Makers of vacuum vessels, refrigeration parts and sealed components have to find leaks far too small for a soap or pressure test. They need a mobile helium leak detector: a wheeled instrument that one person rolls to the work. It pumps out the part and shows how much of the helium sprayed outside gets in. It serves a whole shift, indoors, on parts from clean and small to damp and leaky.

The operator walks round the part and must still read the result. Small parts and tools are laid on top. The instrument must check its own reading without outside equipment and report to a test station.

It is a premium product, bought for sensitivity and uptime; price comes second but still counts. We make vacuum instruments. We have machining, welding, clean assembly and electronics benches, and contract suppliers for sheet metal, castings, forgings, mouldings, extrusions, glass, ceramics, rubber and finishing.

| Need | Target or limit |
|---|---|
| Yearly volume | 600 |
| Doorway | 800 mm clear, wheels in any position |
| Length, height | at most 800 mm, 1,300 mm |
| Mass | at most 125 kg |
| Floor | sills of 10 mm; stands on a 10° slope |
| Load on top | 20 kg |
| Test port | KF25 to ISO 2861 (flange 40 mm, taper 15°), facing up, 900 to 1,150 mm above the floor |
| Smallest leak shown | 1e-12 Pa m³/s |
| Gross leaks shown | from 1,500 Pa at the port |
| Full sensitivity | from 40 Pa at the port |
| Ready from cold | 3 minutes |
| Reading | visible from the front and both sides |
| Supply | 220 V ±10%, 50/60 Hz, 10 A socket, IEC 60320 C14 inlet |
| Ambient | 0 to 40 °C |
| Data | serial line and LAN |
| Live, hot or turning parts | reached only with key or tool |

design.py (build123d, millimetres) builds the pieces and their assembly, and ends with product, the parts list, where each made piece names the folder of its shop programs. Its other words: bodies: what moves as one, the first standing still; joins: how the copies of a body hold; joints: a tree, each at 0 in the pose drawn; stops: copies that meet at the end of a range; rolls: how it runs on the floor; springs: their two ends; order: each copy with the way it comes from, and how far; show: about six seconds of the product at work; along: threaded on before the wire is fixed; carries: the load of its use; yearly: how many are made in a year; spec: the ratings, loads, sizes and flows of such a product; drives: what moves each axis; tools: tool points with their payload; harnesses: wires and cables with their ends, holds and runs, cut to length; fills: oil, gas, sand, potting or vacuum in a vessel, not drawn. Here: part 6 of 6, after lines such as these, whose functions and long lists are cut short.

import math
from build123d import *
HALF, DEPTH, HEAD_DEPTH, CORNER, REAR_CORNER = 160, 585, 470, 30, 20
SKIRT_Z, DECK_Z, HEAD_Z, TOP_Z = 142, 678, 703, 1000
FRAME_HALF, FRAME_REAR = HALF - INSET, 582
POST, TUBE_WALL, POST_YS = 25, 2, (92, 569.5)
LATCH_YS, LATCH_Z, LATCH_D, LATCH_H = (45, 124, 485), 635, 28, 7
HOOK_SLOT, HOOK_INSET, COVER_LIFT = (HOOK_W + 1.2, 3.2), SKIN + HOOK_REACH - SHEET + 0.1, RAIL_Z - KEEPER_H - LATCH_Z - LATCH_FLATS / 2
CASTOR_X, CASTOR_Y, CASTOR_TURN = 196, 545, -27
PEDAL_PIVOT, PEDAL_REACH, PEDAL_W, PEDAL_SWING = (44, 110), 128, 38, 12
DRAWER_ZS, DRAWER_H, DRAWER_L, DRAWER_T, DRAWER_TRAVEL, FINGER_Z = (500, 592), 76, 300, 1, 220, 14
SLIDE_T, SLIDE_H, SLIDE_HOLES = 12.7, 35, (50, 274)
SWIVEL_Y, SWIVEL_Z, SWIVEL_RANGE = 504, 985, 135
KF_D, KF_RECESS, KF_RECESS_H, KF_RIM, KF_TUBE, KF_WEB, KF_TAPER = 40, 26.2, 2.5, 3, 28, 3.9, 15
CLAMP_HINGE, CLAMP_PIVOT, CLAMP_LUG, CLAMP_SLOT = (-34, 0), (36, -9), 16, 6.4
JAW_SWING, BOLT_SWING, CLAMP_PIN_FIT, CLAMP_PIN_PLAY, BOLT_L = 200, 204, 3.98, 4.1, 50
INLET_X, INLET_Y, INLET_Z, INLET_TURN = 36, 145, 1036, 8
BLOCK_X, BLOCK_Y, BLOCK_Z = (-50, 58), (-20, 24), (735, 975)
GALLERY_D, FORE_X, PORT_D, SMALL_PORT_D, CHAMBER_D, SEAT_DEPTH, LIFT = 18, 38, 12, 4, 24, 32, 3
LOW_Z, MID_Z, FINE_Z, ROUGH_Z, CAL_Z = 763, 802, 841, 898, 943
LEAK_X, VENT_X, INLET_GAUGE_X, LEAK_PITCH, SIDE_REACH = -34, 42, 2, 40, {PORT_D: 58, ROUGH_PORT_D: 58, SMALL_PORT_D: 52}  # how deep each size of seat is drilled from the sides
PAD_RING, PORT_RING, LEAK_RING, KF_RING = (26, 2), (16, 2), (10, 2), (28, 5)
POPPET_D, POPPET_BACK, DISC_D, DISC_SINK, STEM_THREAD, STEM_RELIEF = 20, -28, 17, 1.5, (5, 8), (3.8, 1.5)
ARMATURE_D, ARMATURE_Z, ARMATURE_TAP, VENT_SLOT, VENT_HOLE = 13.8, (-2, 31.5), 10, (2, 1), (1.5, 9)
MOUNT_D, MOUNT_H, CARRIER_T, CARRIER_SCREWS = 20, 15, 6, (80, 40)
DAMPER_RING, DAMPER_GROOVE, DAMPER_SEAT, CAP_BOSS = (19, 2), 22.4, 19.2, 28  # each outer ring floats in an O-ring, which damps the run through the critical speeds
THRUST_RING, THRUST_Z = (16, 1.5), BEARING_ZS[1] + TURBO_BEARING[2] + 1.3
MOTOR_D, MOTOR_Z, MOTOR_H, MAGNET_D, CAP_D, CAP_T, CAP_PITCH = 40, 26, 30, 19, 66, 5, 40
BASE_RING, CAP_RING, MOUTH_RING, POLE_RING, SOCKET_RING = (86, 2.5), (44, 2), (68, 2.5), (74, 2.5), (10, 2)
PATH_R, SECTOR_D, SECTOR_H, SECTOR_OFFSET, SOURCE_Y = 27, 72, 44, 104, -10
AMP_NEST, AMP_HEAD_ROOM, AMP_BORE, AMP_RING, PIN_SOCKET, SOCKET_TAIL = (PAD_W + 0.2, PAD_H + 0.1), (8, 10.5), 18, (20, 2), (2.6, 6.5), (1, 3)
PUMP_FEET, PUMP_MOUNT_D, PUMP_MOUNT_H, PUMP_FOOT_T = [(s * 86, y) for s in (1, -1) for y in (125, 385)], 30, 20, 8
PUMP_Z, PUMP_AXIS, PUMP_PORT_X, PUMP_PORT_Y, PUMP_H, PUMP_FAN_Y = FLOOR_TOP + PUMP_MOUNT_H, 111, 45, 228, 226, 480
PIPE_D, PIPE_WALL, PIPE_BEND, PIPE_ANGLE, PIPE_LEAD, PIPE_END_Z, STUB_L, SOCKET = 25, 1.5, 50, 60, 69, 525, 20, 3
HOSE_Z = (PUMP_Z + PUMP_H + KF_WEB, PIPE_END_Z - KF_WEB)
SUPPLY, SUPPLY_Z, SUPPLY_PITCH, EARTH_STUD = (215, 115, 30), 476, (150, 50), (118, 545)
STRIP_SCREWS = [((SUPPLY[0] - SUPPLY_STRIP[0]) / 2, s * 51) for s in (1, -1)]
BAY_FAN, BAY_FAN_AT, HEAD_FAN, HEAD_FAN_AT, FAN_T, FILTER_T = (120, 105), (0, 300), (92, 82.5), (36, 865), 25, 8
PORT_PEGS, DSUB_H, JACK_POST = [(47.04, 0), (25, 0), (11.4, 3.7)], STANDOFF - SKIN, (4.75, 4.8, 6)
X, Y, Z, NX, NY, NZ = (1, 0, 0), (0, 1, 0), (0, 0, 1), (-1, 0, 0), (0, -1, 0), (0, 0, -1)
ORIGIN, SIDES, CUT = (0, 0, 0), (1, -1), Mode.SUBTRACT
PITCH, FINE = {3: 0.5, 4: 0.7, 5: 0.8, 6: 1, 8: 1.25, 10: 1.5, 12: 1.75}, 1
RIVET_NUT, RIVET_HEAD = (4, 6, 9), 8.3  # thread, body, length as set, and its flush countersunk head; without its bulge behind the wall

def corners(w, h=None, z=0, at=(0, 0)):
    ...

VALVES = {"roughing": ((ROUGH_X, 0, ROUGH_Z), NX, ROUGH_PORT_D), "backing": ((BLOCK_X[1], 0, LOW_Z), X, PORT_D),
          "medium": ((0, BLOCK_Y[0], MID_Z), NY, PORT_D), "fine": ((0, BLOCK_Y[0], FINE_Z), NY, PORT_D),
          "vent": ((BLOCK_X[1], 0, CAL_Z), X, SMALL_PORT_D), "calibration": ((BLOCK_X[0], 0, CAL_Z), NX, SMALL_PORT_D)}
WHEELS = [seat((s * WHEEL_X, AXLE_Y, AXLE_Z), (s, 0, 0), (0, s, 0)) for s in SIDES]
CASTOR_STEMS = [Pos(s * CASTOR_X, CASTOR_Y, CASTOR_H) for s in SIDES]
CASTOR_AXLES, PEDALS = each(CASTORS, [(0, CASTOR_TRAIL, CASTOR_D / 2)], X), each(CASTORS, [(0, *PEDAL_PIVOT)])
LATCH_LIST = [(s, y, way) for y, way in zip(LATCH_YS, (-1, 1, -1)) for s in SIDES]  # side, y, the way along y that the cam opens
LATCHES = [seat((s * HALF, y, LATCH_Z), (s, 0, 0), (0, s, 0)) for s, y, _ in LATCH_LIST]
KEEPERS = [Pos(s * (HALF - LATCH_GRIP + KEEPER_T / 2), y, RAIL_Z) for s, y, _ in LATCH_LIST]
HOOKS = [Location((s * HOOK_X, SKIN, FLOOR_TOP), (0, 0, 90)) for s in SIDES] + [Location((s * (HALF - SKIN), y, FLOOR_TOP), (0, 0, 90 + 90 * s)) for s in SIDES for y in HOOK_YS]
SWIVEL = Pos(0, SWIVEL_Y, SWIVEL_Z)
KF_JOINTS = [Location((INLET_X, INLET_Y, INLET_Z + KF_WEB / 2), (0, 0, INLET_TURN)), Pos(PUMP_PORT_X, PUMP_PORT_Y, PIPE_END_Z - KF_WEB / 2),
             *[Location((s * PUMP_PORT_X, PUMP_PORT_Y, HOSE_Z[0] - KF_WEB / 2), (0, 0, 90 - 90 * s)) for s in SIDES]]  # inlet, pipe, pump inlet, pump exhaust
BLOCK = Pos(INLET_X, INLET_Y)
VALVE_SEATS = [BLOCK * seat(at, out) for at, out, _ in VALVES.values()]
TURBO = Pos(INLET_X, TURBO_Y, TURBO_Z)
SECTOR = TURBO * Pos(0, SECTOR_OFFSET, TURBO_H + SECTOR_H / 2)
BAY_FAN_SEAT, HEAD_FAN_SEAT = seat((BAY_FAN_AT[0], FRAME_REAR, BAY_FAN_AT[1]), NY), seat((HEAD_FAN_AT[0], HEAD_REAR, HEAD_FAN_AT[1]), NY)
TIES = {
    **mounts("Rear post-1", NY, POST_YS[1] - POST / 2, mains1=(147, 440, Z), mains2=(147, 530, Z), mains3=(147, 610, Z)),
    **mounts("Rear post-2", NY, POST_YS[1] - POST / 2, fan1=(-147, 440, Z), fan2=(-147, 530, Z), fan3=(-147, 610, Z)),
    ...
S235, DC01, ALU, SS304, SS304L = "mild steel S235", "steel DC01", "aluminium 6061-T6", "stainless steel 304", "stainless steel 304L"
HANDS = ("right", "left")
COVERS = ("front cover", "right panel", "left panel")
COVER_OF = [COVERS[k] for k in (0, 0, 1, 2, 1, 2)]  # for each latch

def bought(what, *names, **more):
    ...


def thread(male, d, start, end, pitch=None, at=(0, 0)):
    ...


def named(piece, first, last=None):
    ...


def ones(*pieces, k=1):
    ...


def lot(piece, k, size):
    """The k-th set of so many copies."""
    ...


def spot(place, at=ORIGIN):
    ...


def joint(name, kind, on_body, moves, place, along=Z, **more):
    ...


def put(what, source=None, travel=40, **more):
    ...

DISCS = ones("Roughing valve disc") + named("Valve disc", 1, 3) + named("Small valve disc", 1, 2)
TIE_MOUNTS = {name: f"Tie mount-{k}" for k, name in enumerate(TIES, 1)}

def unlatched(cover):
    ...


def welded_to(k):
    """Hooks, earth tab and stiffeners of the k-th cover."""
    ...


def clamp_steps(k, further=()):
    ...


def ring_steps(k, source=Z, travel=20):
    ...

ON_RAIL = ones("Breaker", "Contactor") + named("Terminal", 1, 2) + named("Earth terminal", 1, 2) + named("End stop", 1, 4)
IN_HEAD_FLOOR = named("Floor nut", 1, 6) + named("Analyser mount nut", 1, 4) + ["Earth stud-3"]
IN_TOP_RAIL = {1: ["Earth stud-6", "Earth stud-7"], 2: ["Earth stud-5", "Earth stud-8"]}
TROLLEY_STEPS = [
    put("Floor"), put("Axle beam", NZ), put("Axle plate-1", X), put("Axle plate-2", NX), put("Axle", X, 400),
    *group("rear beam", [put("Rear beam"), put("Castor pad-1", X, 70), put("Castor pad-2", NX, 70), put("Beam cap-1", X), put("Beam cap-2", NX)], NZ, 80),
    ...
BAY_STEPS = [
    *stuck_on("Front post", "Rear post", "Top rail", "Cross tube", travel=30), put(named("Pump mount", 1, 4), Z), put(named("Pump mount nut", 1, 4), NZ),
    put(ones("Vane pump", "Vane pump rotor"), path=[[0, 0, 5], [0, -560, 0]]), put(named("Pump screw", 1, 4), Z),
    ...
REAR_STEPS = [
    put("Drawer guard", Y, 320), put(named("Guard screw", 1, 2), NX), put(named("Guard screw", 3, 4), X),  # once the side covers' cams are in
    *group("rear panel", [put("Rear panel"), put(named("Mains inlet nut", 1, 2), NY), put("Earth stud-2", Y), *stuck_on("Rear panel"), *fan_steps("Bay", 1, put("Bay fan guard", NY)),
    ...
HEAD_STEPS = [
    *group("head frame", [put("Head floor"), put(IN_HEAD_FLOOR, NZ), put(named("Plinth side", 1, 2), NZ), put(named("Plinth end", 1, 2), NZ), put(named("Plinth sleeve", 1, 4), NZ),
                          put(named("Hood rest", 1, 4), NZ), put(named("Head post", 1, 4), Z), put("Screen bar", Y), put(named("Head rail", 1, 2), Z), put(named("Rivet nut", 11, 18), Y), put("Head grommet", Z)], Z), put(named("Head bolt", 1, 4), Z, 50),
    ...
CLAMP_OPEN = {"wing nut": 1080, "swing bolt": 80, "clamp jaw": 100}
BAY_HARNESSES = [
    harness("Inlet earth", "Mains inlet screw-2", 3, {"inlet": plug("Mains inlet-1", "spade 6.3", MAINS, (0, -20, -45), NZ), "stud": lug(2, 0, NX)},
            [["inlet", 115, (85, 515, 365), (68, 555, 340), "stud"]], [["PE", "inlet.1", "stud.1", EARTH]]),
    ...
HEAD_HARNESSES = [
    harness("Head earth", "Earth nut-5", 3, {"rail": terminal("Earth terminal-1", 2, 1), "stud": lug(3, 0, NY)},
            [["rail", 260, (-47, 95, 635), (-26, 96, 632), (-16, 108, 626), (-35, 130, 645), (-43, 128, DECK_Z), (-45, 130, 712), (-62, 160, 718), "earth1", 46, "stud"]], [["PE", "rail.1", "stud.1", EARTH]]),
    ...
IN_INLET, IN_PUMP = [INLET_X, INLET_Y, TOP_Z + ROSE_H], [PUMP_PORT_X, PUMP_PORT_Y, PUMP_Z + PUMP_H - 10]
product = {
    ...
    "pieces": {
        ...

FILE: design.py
        **bought("ball slide 300 x 35 with hold-in detent", "Slide channel", finish="zinc steel", material="steel", grams=130,
                 threads=[{"male": False, "d": 4, "pitch": PITCH[4], "from": [0, -y, 0], "to": [4, -y, 0]} for y in SLIDE_HOLES]),
        **bought("ball slide 300 x 35 with hold-in detent", "Slide runner", finish="zinc steel", material="steel", grams=110,
                 threads=[{"male": False, "d": 4, "pitch": PITCH[4], "from": [SLIDE_T, -y, 0], "to": [SLIDE_T - 7, -y, 0]} for y in SLIDE_HOLES]),
        **bought("7 inch TFT touch module 800 x 480, 5 V 2 W", "Touchscreen", finish="#728a96 plastic", material="glass", grams=190),
        **bought("stainless mesh disc 24, 0.3 mm openings", "Inlet mesh", finish="stainless steel", material=SS304, grams=1),
        **bought("eye bolt DIN 444 LB M5 x 50", "Eye bolt", finish="stainless steel", material=SS304, grams=10, threads=[{"male": True, "d": 5, "pitch": PITCH[5], "from": [0, 20, 0], "to": [0, BOLT_L, 0]}]),
        **bought("two-stage rotary vane pump 16 m3/h with motor 220 V 550 W, KF25 ports", "Vane pump", finish="#1c1e20 paint", material="cast iron", grams=29500),
        **bought("two-stage rotary vane pump 16 m3/h with motor 220 V 550 W, KF25 ports", "Vane pump rotor", finish="steel", material="steel", grams=500),
        **bought("rubber mount 30 x 20, M8 stud and socket", "Pump mount", finish="black rubber", material="rubber NR", grams=45, threads=[thread(True, 8, 0, -14), thread(False, 8, PUMP_MOUNT_H, PUMP_MOUNT_H - 11)]),
        **bought("rubber mount 20 x 15, M5 stud and socket", "Analyser mount", finish="black rubber", material="rubber NR", grams=15, threads=[thread(True, 5, 0, -8), thread(False, 5, MOUNT_H, MOUNT_H - 7)]),
        **bought("oil mist filter KF25, 20 m3/h", "Mist filter", finish="aluminium", material="aluminium", grams=600),
        **bought("bulkhead hose fitting 12, M16 x 1.5", "Exhaust fitting", finish="nickel", material="brass", grams=50, threads=[thread(True, 16, 0, -12, 1.5)]),
        **bought("JST XH header, two pins, side entry", "Coil socket", finish="white plastic", material="PA6 V0", grams=0.3),
        **bought("Pirani gauge cell 0.1 to 100000 Pa, 24 V 1 W", "Pirani gauge", finish="stainless steel", material=SS304L, grams=110),
        **bought("NTC surface temperature sensor 10k with JST PH socket", "Leak sensor", finish="black plastic", material="PA6", grams=1),
        **bought("silicone end cap for tube 3, 20 long", "Pinch cap", finish="black rubber", material="silicone", grams=0.7),
        **bought("sintered vent filter M10 x 1", "Vent filter", finish="stainless steel", material=SS304, grams=10, threads=[thread(True, 10, 0, -7, 1)]),
        **bought("hybrid ceramic spindle ball bearing 10 x 19 x 5, P4, vacuum grease, 90000 rpm", "Turbo bearing inner", "Turbo bearing outer", finish="stainless steel", material="bearing steel 100Cr6", grams=2.5),
        **bought("wave spring 15 x 18.8, 20 N", "Preload washer", finish="stainless steel", material="stainless spring steel 301", grams=0.3),
        **bought("wave spring 76 x 83, 4 free, 150 N at 2", "Stack spring", finish="stainless steel", material="stainless spring steel 301", grams=5),
        **bought("frameless brushless motor 40 x 30, 24 V 90 W, 72000 rpm, potted for vacuum", "Turbo motor stator", finish="copper", material="steel", grams=190),
        **bought("frameless brushless motor 40 x 30, 24 V 90 W, 72000 rpm, potted for vacuum", "Turbo motor rotor", finish="nickel", material="steel", grams=40),
        **bought("hermetic M12 flange socket, 4 pins, with PTFE leads", "Motor socket", finish="nickel", material=SS304, grams=26),
        **bought("samarium-cobalt disc magnet 40 x 8", "Magnet", finish="nickel", material="magnet SmCo", grams=84),
        **bought("yttria-coated iridium filament on Kovar legs, 3 A", "Filament", finish="stainless steel", material="nickel alloy Kovar"),
        **bought("thermoelectric cooler 15 x 15, 2 V 2 W", "Cooler", finish="white ceramic", material="ceramic Al2O3", grams=3),
        **bought("gold-plated spring receptacle for pins of 1.5, solder tail", "Pin socket", finish="brass", material="brass", grams=0.2),
        **bought("bonded molecular sieve desiccant bar 22 x 8 x 9, self-adhesive", "Desiccant", finish="white ceramic", material="ceramic Al2O3", grams=1.6),
        **bought("thermal gap pad 15 x 15, 1.25 free, 6 W/m K", "Gap pad", finish="grey rubber", material="silicone", grams=0.8),
        **bought("brushless pump drive 24 V 110 W", "Turbo drive", finish="aluminium", material="aluminium", grams=320),
        **bought("enclosed power supply 220 V to 24 V 320 W", "Power supply", finish="aluminium", material="aluminium", grams=900,
                 threads=[thread(False, 4, 0, 6, at=c) for c in corners(*SUPPLY_PITCH)] + [thread(False, 3, SUPPLY[2], SUPPLY[2] - 6, at=c) for c in STRIP_SCREWS]),
        **bought("terminal cover of the power supply", "Terminal cover", finish="clear", material="PC V0", grams=5),
        **bought("weld tab 6.3 x 0.8, DIN 46244", "Earth tab", finish="nickel", material="steel", grams=1),
        **{name: {"bought": f"D-sub {kind}, upright, with M3 inserts", "finish": "nickel", "material": "steel", "grams": grams, "threads": [thread(False, 3, DSUB_H, DSUB_H - 6, at=(s * pitch / 2, 0)) for s in SIDES]}
           for (name, kind, grams), (pitch, _) in zip((("Signal socket", "25 socket", 14), ("Serial socket", "9 plug", 7)), PORT_PEGS)},
        **bought("D-sub jack post, M3 stud, 4-40 inside", "Jack post", finish="nickel", material="brass", grams=1, threads=[thread(True, 3, 0, -JACK_POST[2])]),
        **bought("top-hat rail EN 60715 35 x 7.5, 220 long", "Mounting rail", finish="zinc steel", material="steel", grams=75),
        **bought("circuit breaker, two poles, D10", "Breaker", finish="light grey plastic", material="PA6 V0", grams=220),
        **bought("modular contactor 25 A, coil 24 V 3 W", "Contactor", finish="light grey plastic", material="PA6 V0", grams=230),
        **bought("rail terminal 4 mm2", "Terminal", finish="grey plastic", material="PA6 V0", grams=10),
        **bought("earth terminal 4 mm2, bonded through the rail", "Earth terminal", finish="#9cb832 plastic", material="PA6 V0", grams=20),
        **bought("end stop for top-hat rail, snap-on", "End stop", finish="grey plastic", material="PA6 V0", grams=5),
        **bought("self-adhesive board support 8 x 6.5", "Board support", finish="white plastic", material="PA6", grams=0.4),
        **bought("toothed lock washer DIN 6798 A 4.3", "Earth washer", finish="zinc steel", material="steel", grams=0.2),
        **bought("keyed screw-on PTFE feedthrough plug with seven spring sockets 1.5, 1 kV 5 A", "Source plug", finish="white plastic", material="PTFE", grams=34),
        **bought("self-adhesive cable tie mount 19 x 19", "Tie mount", finish="white plastic", material="PA6", grams=1),
        **bought("grommet 25 x 1.5", "Plate grommet", finish="black rubber", material="rubber EPDM", grams=3),
        **bought("IEC C14 inlet 250 V 10 A with filter, two fuses T10 A and two-pole switch", "Mains inlet", finish="black plastic", material="PA6 V0", grams=110),
        **bought("fan 120 x 25 with brushless motor, 24 V 5 W", "Bay fan frame", finish="black plastic", material="PBT-GF30", grams=130),
        **bought("fan 120 x 25 with brushless motor, 24 V 5 W", "Bay fan impeller", finish="black plastic", material="PBT-GF30", grams=60),
        **bought("fan 92 x 25 with brushless motor, 24 V 3 W", "Head fan frame", finish="black plastic", material="PBT-GF30", grams=70),
        **bought("fan 92 x 25 with brushless motor, 24 V 3 W", "Head fan impeller", finish="black plastic", material="PBT-GF30", grams=35),
        **bought("filter guard 120", "Bay fan filter", finish="black plastic", material="ABS", grams=45),
        **bought("wire finger guard 120", "Bay fan guard", finish="chrome", material="steel", grams=35),
        **bought("filter guard 92", "Head fan filter", finish="black plastic", material="ABS", grams=28),
        **bought("grommet 32 x 2", "Deck grommet", finish="black rubber", material="rubber EPDM", grams=4),
        **bought("grommet 32 x 3", "Head grommet", finish="black rubber", material="rubber EPDM", grams=4),
        **bought("grommet 16 x 1.2", "Screen grommet", finish="black rubber", material="rubber EPDM", grams=2),
        **{name: {"bought": "ORING {:g}x{:g}".format(*size), "material": "rubber FKM"} for name, size in (
            ("Inlet seal", PAD_RING), ("Flange seal", KF_RING), ("Port seal", PORT_RING), ("Face seal", PAD_RING), ("Leak seal", LEAK_RING),
            ("Base seal", BASE_RING), ("Cap seal", CAP_RING), ("Mouth seal", MOUTH_RING), ("Pole seal", POLE_RING), ("Socket seal", SOCKET_RING),
            ("Damper ring", DAMPER_RING), ("Thrust ring", THRUST_RING), ("Amplifier seal", AMP_RING))},
        **bought("ISO4762 M3x6", "Slit screw", finish="stainless steel"),
        **bought("ISO4762 M3x10", "Socket screw", finish="stainless steel"),
        **bought("ISO4762 M3x20", "Plug screw", finish="stainless steel"),
        **bought("ISO4762 M3x25", "Amplifier lid screw", finish="stainless steel"),
        **bought("ISO4762 M4x10", "Worktop screw", "Rose screw", finish="stainless steel"),
        **bought("ISO4762 M4x12", "Flange screw", "Inlet screw", "Leak screw", "Bearing cap screw", "Pole screw", "Amplifier screw", finish="stainless steel"),
        **bought("ISO4762 M4x45", "Fan screw"),
        **bought("ISO4762 M5x12", "Handle screw", "Mount screw", finish="stainless steel"),
        **bought("ISO4762 M5x16", "Bracket screw", "Analyser screw", finish="stainless steel"),
        **bought("ISO4762 M5x20", "Yoke plate screw", "Rotor screw", finish="stainless steel"),
        **bought("ISO4762 M5x25", "Casing screw", finish="stainless steel"),
        **bought("ISO4762 M5x35", "Yoke screw", finish="stainless steel"),
        **bought("ISO4762 M5x45", "Block screw", finish="stainless steel"),
        **bought("ISO4762 M5x55", "Chamber screw", finish="stainless steel"),
        **bought("ISO4762 M6x40", "Head bolt"),
        **bought("ISO4762 M8x16", "Pump screw"),
        **bought("ISO4762 M10x25", "Axle screw", finish="blackened steel"),
        **bought("ISO7380 M3x6", "Board screw", "Spine screw", "Terminal cover screw"),
        **bought("ISO7380 M3x8", "Mains inlet screw"),
        **bought("ISO7380 M3x10", "Diffuser screw"),
        **bought("ISO7380 M4x6", "Drawer screw", "Guard screw", "Board plate top screw", "Supply screw"),
        **bought("ISO7380 M4x8", "Slide screw", "Rail screw", "Light bracket screw", "Board plate screw", "Drive screw"),
        **bought("ISO7380 M4x10", "Rear panel screw", "Hood screw", "Head panel screw", "Electrics plate screw"),
        **bought("ISO7380 M4x12", "Post screw"),
        **bought("ISO7380 M6x12", "Cam screw"),
        **bought("TAPPING 2.9x9.5", "Shell screw", "Display board screw"),
        **bought("ISO4032 M4", "Earth nut"),
        **bought("ISO10511 M4", "Fan nut"),
        **bought("ISO7089 M4", "Fan washer"),
        **bought("ISO7040 M8", "Pump mount nut"),
        **bought("ISO4035 M8", "Coil nut", finish="stainless steel"),
        **bought("ISO7089 M8", "Coil washer", finish="stainless steel"),
        **bought("ISO4035 M16x1.5", "Spindle nut", "Exhaust nut"),
        **bought("DIN315 M5", "Wing nut", finish="chrome"),
        **bought("wave spring washer 17 x 28, three turns, 6 free, 120 N at 3", "Wave washer", finish="stainless steel", material="stainless spring steel 301", grams=4),
        **bought("ISO7089 M16", "Spindle washer"),
        **bought("ISO2338 5x12", "Stop pin"),
        **bought("ISO2338 4x16", "Jaw pin", "Bolt pin"),
        **bought("ISO2338 3x16", "Plug key"),
        **bought("STANDOFF M3x8", "Board standoff", "Light standoff"),
        **bought("CLINCH M3", "Mains inlet nut"),
        **bought("CLINCH M4", "Rail nut", "Floor nut"),
        **bought("CLINCH M5", "Analyser mount nut"),
        **bought("blind rivet nut M4, knurled, countersunk head, for a hole of 6 in 1.5 to 3", "Rivet nut", finish="zinc steel", material="steel", grams=1.2, threads=[thread(False, RIVET_NUT[0], TUBE_WALL + 1, RIVET_NUT[2])]),
        **bought("STUD M4x16", "Earth stud"),
    },
    "bodies": {
        "frame": ["Floor-1"],
        **{f"{hand} wheel": ones("Wheel centre", "Tyre", "Hub cap", k=k) + lot("Wheel bearing outer", k, 2) for k, hand in enumerate(HANDS, 1)},
        **{f"{hand} fork": ones("Castor fork", "Castor axle", k=k) for k, hand in enumerate(HANDS, 1)},
        **{f"{hand} castor wheel": ones("Castor wheel", "Castor tread", k=k) for k, hand in enumerate(HANDS, 1)},
        **{f"{hand} pedal": ones("Castor pedal", k=k) for k, hand in enumerate(HANDS, 1)},
        **{piece.lower(): [f"{piece}-1", *welded_to(k), *["Oil window-1"] * (k == 1), *[c for n, owner in enumerate(COVER_OF, 1) if owner == piece.lower() for c in ones("Latch housing", "Latch nut", k=n)]]
           for k, piece in enumerate(("Front cover", "Right panel", "Left panel"), 1)},
        **{f"cam {k}": ones("Latch insert", "Latch cam", "Cam screw", k=k) for k in range(1, len(LATCHES) + 1)},
        **{f"{level} drawer": ones("Drawer", "Drawer front", k=k) + lot("Slide runner", k, 2) + lot("Drawer screw", k, 4) for k, level in enumerate(("lower", "upper"), 1)},
        "screen": ones("Screen post", "Post plate", "Screen bezel", "Screen shell", "Screen facia", "Screen gasket", "Touchscreen", "Display board", "Screen spindle", "Stop pin", "Wave washer", "Spindle washer")
        + named("Friction washer", 1, 2) + named("Spindle nut", 1, 2) + named("Post screw", 1, 2) + named("Spine screw", 1, 2) + named("Shell screw", 1, 4) + named("Display board screw", 1, 4) + [TIE_MOUNTS["screen3"]],
        "clamp": ones("Clamp body", "Jaw pin", "Bolt pin"),
        "jaw": ones("Clamp jaw"),
        "eye bolt": ones("Eye bolt"),
        "wing nut": ones("Wing nut"),
        "cap": ones("Inlet cap"),
        **{f"{name} plunger": ones("Valve armature", "Armature stop", "Valve poppet", k=k) + [DISCS[k - 1]] for k, name in enumerate(VALVES, 1)},
        "turbo rotor": ones("Turbo shaft", "Turbo motor rotor", "Turbo rotor", "Rotor screw") + named("Balance washer", 1, 2) + named("Turbo bearing inner", 1, 2),
        "vane rotor": ones("Vane pump rotor"),
        "bay impeller": ones("Bay fan impeller"),
        "head impeller": ones("Head fan impeller"),
    },
    "joins": [
        # MAG welds of trolley, head frame and handle
        *[[name, "Floor-1", "weld"] for name in ones("Axle beam", "Rear beam") + named("Front post", 1, 2) + named("Rear post", 1, 2)],
        *[[f"{a}-{k}", b, "weld"] for k in (1, 2) for a, b in (
            ("Axle plate", "Axle beam-1"), ("Axle plate", "Axle-1"), ("Beam cap", "Rear beam-1"), ("Castor pad", "Rear beam-1"), ("Front post", "Cross tube-1"), ("Rear post", "Cross tube-2"),
            ("Front post", f"Top rail-{k}"), ("Rear post", f"Top rail-{k}"), ("Handle foot", "Handle-1"), ("Plinth side", "Head floor-1"), ("Plinth end", "Head floor-1"),
            ("Post stub", "Floor-1"), ("Post stub", f"Floor bearer-{k}"),
            ("Plinth side", "Plinth end-1"), ("Plinth side", "Plinth end-2"), ("Head rail", f"Head post-{2 * k - 1}"), ("Head rail", f"Head post-{2 * k}"))],
        *[[name, other, "weld"] for name in named("Floor bearer", 1, 2) for other in ones("Floor", "Axle beam", "Rear beam")],
        *[[f"Drawer rail-{k}", f"{post}-{2 - k % 2}", "weld"] for k in range(1, 5) for post in ("Front post", "Rear post")],
        *[[f"Keeper-{k}", f"Top rail-{2 - k % 2}", "weld"] for k in range(1, len(KEEPERS) + 1)],
        *[[name, other, "weld"] for name, other in zip(named("Hook lug", 1, 4), named("Front post", 1, 2) + named("Drawer rail", 3, 4))],
        *[[f"Seam strip-{k}", other, "weld"] for k in (1, 2) for other in ("Floor-1", f"Front post-{k}", f"Top rail-{k}")],
        *[[name, "Head floor-1", "weld"] for name in named("Head post", 1, 4) + named("Hood rest", 1, 4)],
        *[[name, f"Plinth side-{k}", "weld"] for k in (1, 2) for name in lot("Plinth sleeve", k, 2)],
        *[[name, "Screen bar-1", "weld"] for name in named("Head post", 3, 4)],
        # spot welds
        *[[hook, f"{piece}-1", "weld"] for k, piece in enumerate(("Front cover", "Right panel", "Left panel"), 1) for hook in welded_to(k)],
        *[[*ones("Drawer front", "Drawer", k=k), "weld"] for k in (1, 2)],
        *[[name, f"Feedthrough pin-{pin}", "weld"] for name, pin in (("Ion box-1", 1), ("Extractor-1", 2), ("Filament-1", 3), ("Filament-1", 4), ("Repeller-1", 5), ("Filament-2", 6),
                                                                     ("Filament-2", 7), ("Collector-1", 8), ("Suppressor-1", 9), ("Suppressor-2", 9), ("Collector screen-1", 10), ("Collector screen-1", 11))],
        ["Earth tab-4", "Deck-1", "weld"], ["Inlet mesh-1", "Centring ring-1", "weld"], ["Baffle-1", "Slit plate-1", "weld"],
        # TIG welds and furnace brazes, vacuum tight
        ["Foreline flange-1", "Foreline pipe-1", "weld"], ["Flange stub-1", "Foreline pipe-1", "weld"], *[[end, "Bellows-1", "weld"] for end in named("Bellows end", 1, 2)],
        *[[*ones(end, "Guide tube", k=k), "weld"] for k in range(1, len(VALVES) + 1) for end in ("Valve bonnet", "Valve core")],
        ["Leak reservoir-1", "Leak flange-1", "weld"],
        ["Fill tube-1", "Leak reservoir-1", "braze"],
        *[[name, "Feedthrough header-1", "braze"] for name in ["Feedthrough flange-1", *named("Feedthrough pin", 1, 7)]],
        *[[name, "Collector flange-1", "braze"] for name in named("Collector bush", 1, 2) + named("Feedthrough pin", 10, 11)],
        *[[pin, bush, "braze"] for pin, bush in zip(named("Feedthrough pin", 8, 9), named("Collector bush", 1, 2))],
        # solder, adhesives, press fits and clips
        *[[name, "Amplifier board-1", "solder"] for name in ["Shield can-1", *named("Pin socket", 1, 4)]],
        *[[name, "Amplifier box-1", "glue"] for name in named("Desiccant", 1, 2)],
        *[[name, "Data board-1", "solder"] for name in ones("Signal socket", "Serial socket")],
        *[[*ones(a, b, k=k), how] for k in range(1, len(VALVES) + 1)
          for a, b, how in (("Armature stop", "Valve armature", "press"), ("Coil winding", "Coil bobbin", "glue"), ("Coil socket", "Coil bobbin", "glue"), ("Coil socket", "Coil winding", "solder"))],  # the winding is wound on and varnished
        *[[name, f"Valve poppet-{k}", "glue"] for k, name in enumerate(DISCS, 1)],
        *[[name, "Board plate-1", "glue"] for name in named("Board support", 1, 2)],
        *[[name, "Worktop-1", "glue"] for name in named("Hood felt", 1, 2)],
        *[[*ones("Magnet", "Yoke plate", k=k), "glue"] for k in (1, 2)],
        *[[*ones(a, b), "glue"] for a, b in (("Screen facia", "Screen bezel"), ("Screen gasket", "Screen bezel"), ("Touchscreen", "Screen gasket"), ("Oil window", "Front cover"), ("Cooler", "Shield can"), ("Gap pad", "Cooler"),
                                             ("Leak thimble", "Leak flange"), ("Leak sensor", "Leak reservoir"), ("Turbo motor stator", "Turbo base"), ("Turbo motor rotor", "Turbo shaft"))],
        *[[name, f"Wheel centre-{k}", "press"] for k in (1, 2) for name in lot("Wheel bearing outer", k, 2)],
        *[[name, "Turbo shaft-1", "glue"] for name in named("Balance washer", 1, 2)],
        *[[name, "Turbo shaft-1", "press"] for name in named("Turbo bearing inner", 1, 2) + ["Turbo rotor-1"]],  # the rotor goes on warm; pressing on its slackened screw frees the spindle again
        *[[*ones(pin, "Clamp body", k=k), "press"] for k in range(1, len(KF_JOINTS) + 1) for pin in ("Jaw pin", "Bolt pin")],
        *[[name, "Screen post-1", "press"] for name in ones("Screen spindle", "Stop pin")],
        ["Plug key-1", "Spectrometer chamber-1", "press"], ["Pinch cap-1", "Fill tube-1", "press"],
        *[[name, sheet, "press"] for sheet, names in (("Board plate-1", named("Board standoff", 1, 8)), ("Head panel-1", named("Board standoff", 9, 12)), ("Rear panel-1", named("Mains inlet nut", 1, 2) + ["Earth stud-2"]),
                                                      ("Light bracket-1", named("Light standoff", 1, 2)), ("Electrics plate-1", named("Rail nut", 1, 2) + ["Earth stud-1"]),
                                                      ("Head floor-1", IN_HEAD_FLOOR), ("Analyser plate-1", ["Earth stud-4"]), ("Top rail-1", IN_TOP_RAIL[1]), ("Top rail-2", IN_TOP_RAIL[2])) for name in names],
        *[[name, post, "crimp"] for post, *nuts in (("Rear post-1", 1, 3), ("Rear post-2", 4, 6), ("Front post-1", 7, 8), ("Front post-2", 9, 10), ("Head post-3", 11, 14), ("Head post-4", 15, 18))
          for name in named("Rivet nut", *nuts)],
        *[[name, "Mounting rail-1", "snap"] for name in ON_RAIL],
        *[[mount, TIES[name][0], "glue"] for name, mount in TIE_MOUNTS.items()],
    ],

    "joints": [
        joint("turbo", "hinge", "frame", "turbo rotor", TURBO * Pos(0, 0, MOTOR_Z + MOTOR_H / 2)),
        joint("vane pump", "hinge", "frame", "vane rotor", Pos(0, PUMP_FAN_Y, PUMP_Z + PUMP_AXIS), Y),
        joint("bay fan", "hinge", "frame", "bay impeller", BAY_FAN_SEAT * Pos(0, 0, FAN_T / 2), NZ),
        joint("head fan", "hinge", "frame", "head impeller", HEAD_FAN_SEAT * Pos(0, 0, FAN_T / 2), NZ),
        *[joint(f"{name} valve", "slide", "frame", f"{name} plunger", place, range=[0, LIFT]) for name, place in zip(VALVES, VALVE_SEATS)],
        joint("screen", "hinge", "frame", "screen", SWIVEL, range=[-SWIVEL_RANGE, SWIVEL_RANGE], holds_by=["Friction washer-2", "Screen bracket-1"]),
        *[joint(f"{hand} wheel", "hinge", "frame", f"{hand} wheel", Pos(place.position), X) for hand, place in zip(HANDS, WHEELS)],
        *[joint(f"{hand} swivel", "hinge", "frame", f"{hand} fork", place * Pos(0, 0, -12)) for hand, place in zip(HANDS, CASTOR_STEMS)],
        *[joint(f"{hand} castor", "hinge", f"{hand} fork", f"{hand} castor wheel", place) for hand, place in zip(HANDS, CASTOR_AXLES)],
        *[joint(f"{hand} brake", "hinge", f"{hand} fork", f"{hand} pedal", PEDALS[k - 1], NX, range=[0, PEDAL_SWING], holds_by=ones("Castor pedal", "Castor fork", k=k)) for k, hand in enumerate(HANDS, 1)],
        *[joint(cover, "slide", "frame", cover, HOOKS[2 * k], range=[0, COVER_LIFT], comes_out=True, holds_by="hand", after=unlatched(cover))
          for k, cover in enumerate(COVERS)],
        *[joint(f"latch {k}", "hinge", COVER_OF[k - 1], f"cam {k}", Pos(s * HALF, y, LATCH_Z), (-opens, 0, 0), range=[0, 90], holds_by=ones("Latch insert", "Latch housing", k=k))
          for k, (s, y, opens) in enumerate(LATCH_LIST, 1)],
        *[joint(f"{level} drawer", "slide", "frame", f"{level} drawer", Pos(0, FRAME_REAR, DRAWER_ZS[k - 1]), Y, range=[0, DRAWER_TRAVEL], holds_by=ones("Slide runner", "Slide channel", k=2 * k))
          for k, level in enumerate(("lower", "upper"), 1)],
        joint("clamp", "slide", "frame", "clamp", KF_JOINTS[0], NY, range=[0, 70], comes_out=True, after=CLAMP_OPEN),
        joint("clamp jaw", "hinge", "clamp", "jaw", KF_JOINTS[0] * Pos(CLAMP_HINGE), range=[0, JAW_SWING], holds_by="hand", after={k: CLAMP_OPEN[k] for k in ("wing nut", "swing bolt")}),
        joint("swing bolt", "hinge", "clamp", "eye bolt", KF_JOINTS[0] * Pos(CLAMP_PIVOT), NZ, range=[0, BOLT_SWING], holds_by="hand", after={"wing nut": CLAMP_OPEN["wing nut"]}),
        joint("wing nut", "screw", "eye bolt", "wing nut", KF_JOINTS[0] * Pos(CLAMP_PIVOT[0], CLAMP_LUG), Y, range=[0, 32 * 360], pitch=PITCH[5], comes_out=True),
        joint("cap", "slide", "frame", "cap", KF_JOINTS[0], range=[0, 50], comes_out=True, holds_by="hand", after={**CLAMP_OPEN, "clamp": 70}),
    ],
    "stops": [
        *[{"joint": "screen", "at": s * SWIVEL_RANGE, "between": ones("Stop pin", "Screen bracket")} for s in SIDES],
        *[{"joint": f"{name} valve", "at": 0, "between": [copy, "Valve block-1"]} for name, copy in zip(VALVES, DISCS)],
        *[{"joint": f"{name} valve", "at": LIFT, "between": ones("Armature stop", "Valve core", k=k)} for k, name in enumerate(VALVES, 1)],
        *[{"joint": f"latch {k}", "at": at, "between": ones("Latch insert", "Latch housing", k=k)} for k in range(1, len(LATCHES) + 1) for at in (0, 90)],
        *[{"joint": cover, "at": at, "between": pair} for k, cover in enumerate(COVERS, 1)
          for at, pair in ((0, [f"Cover hook-{2 * k}", "Floor-1"]), (COVER_LIFT, ones("Latch housing", "Keeper", k=COVER_OF.index(cover) + 1)))],
        *[{"joint": f"{level} drawer", "at": at, "between": ones("Slide runner", "Slide channel", k=2 * k)} for k, level in enumerate(("lower", "upper"), 1) for at in (0, DRAWER_TRAVEL)],
        *[{"joint": f"{hand} brake", "at": PEDAL_SWING, "between": ones("Castor pedal", "Castor tread", k=k)} for k, hand in enumerate(HANDS, 1)],
    ],
    "springs": [{"copy": f"Valve spring-{k}", "from": ["frame", spot(place, (0, 0, ARMATURE_Z[0]))], "to": [f"{name} plunger", spot(place, (0, 0, POPPET_BACK))]}
                for k, (name, place) in enumerate(zip(VALVES, VALVE_SEATS), 1)],
    "drives": [
        {"joint": "turbo", "by": ones("Turbo motor stator", "Turbo motor rotor"), "rated": 0.012, "peak": 0.02, "speed": 72000 * 6, "brake": False},
        {"joint": "vane pump", "by": ones("Vane pump", "Vane pump rotor"), "rated": 3.6, "peak": 7, "speed": 1440 * 6, "brake": False},
        {"joint": "bay fan", "by": ones("Bay fan frame", "Bay fan impeller"), "rated": 0.01, "peak": 0.02, "speed": 2700 * 6, "brake": False},
        {"joint": "head fan", "by": ones("Head fan frame", "Head fan impeller"), "rated": 0.006, "peak": 0.012, "speed": 2700 * 6, "brake": False},
        *[{"joint": f"{name} valve", "by": ones("Valve armature", "Coil winding", k=k), "rated": 40, "peak": 47, "speed": 100, "brake": False} for k, name in enumerate(VALVES, 1)],
    ],
    "tools": [{"on": "Worktop-1", "at": [0, HEAD_DEPTH / 2, TOP_Z], "payload_kg": 20}],
    "fills": [{"in": "Leak reservoir-1", "of": "helium gas", "litres": 0.03}],
    "carries": [{"on": ["Worktop-1"], "newtons": 200}],
    "rolls": {"along": list(NY), "wheels": [[f"{hand} {kind}", f"{piece}-{k}"] for kind, piece in (("wheel", "Tyre"), ("castor", "Castor tread")) for k, hand in enumerate(HANDS, 1)]},
    "harnesses": BAY_HARNESSES + HEAD_HARNESSES,
    "order": [
        *TROLLEY_STEPS, *BAY_STEPS, *HEAD_STEPS, *REAR_STEPS,
        *ring_steps(1), put("Inlet cap", Z), *clamp_steps(1),
    ],
    "show": [
        {"move": {"right swivel": -CASTOR_TURN, "left swivel": -CASTOR_TURN}, "seconds": 0.2},
        {"move": {"roll": 250, "screen": -120}, "seconds": 1},
        {"move": {"right brake": PEDAL_SWING, "left brake": PEDAL_SWING, "screen": 30, "upper drawer": DRAWER_TRAVEL, "wing nut": 1080, "backing valve": LIFT,
                  "vane pump": 720, "turbo": 1080, "bay fan": 720, "head fan": 720}, "seconds": 1},
        {"light": True, "seconds": 0.2},
        {"move": {"swing bolt": CLAMP_OPEN["swing bolt"]}, "seconds": 0.3},
        {"move": {"clamp jaw": CLAMP_OPEN["clamp jaw"]}, "seconds": 0.3},
        {"move": {"clamp": 70}, "seconds": 0.3},
        {"move": {"cap": 50}, "seconds": 0.4},
        {"move": {"cap": 0, "upper drawer": 0}, "seconds": 0.5},
        {"move": {"clamp": 0}, "seconds": 0.3},
        {"move": {"clamp jaw": 0}, "seconds": 0.2},
        {"move": {"swing bolt": 0}, "seconds": 0.2},
        {"move": {"wing nut": 0}, "seconds": 0.3},
        *[{"move": {**{f"{name} valve": LIFT * (name in opened) for name in VALVES}, "vane pump": 360 * k, "turbo": 720 * k, "bay fan": 360 * k, "head fan": 360 * k}, "seconds": 0.5, "steady": True}
          for k, opened in enumerate((["roughing", "calibration"], ["backing", "medium"], ["backing", "fine", "calibration"], ["backing", "vent"]), 3)],
    ],
    "spec": {
        "size": [None, 714, 1168],
        "grams": 112000,
        "volts": 220, "watts": 1000, "rpm": 72000, "mbar": 1e-4, "range_c": [0, 40],
        "mates": [["Inlet-1", "KF25 flange", [INLET_X, INLET_Y, INLET_Z], list(Z)], ["Inlet cap-1", "KF25 flange", [INLET_X, INLET_Y, INLET_Z + KF_WEB], list(NZ)],
                  ["Flange stub-1", "KF25 flange", [PUMP_PORT_X, PUMP_PORT_Y, PIPE_END_Z], list(NZ)], ["Bellows end-1", "KF25 flange", [PUMP_PORT_X, PUMP_PORT_Y, HOSE_Z[0]], list(NZ)],
                  ["Centring ring-1", "KF25 ring"], ["Clamp body-1", "KF25 clamp", spot(KF_JOINTS[0]), list(Z)]],
        "flows": [{"of": gas, "bar": 1, "in": start, "out": end, "open": {f"{name} valve": LIFT}, "shut": {f"{name} valve": 0}} for name, gas, start, end in (
            ("roughing", "air", IN_INLET, IN_PUMP), ("backing", "air", spot(SECTOR, (0, -SECTOR_OFFSET, 0)), IN_PUMP),
            ("medium", "helium", IN_INLET, spot(BLOCK, (0, BLOCK_Y[1] + 4, MID_Z))), ("fine", "helium", IN_INLET, spot(BLOCK, (0, BLOCK_Y[1] + 4, FINE_Z))),
            ("vent", "air", spot(BLOCK, (VENT_X, -6, CAL_Z)), IN_INLET), ("calibration", "helium", spot(BLOCK, (LEAK_X, -6, CAL_Z)), IN_INLET))],
        "vacuum": ones("Inlet", "Valve block", "Turbo casing", "Turbo base", "Spectrometer chamber", "Foreline pipe", "Bellows", "Guide tube"),
    },
}
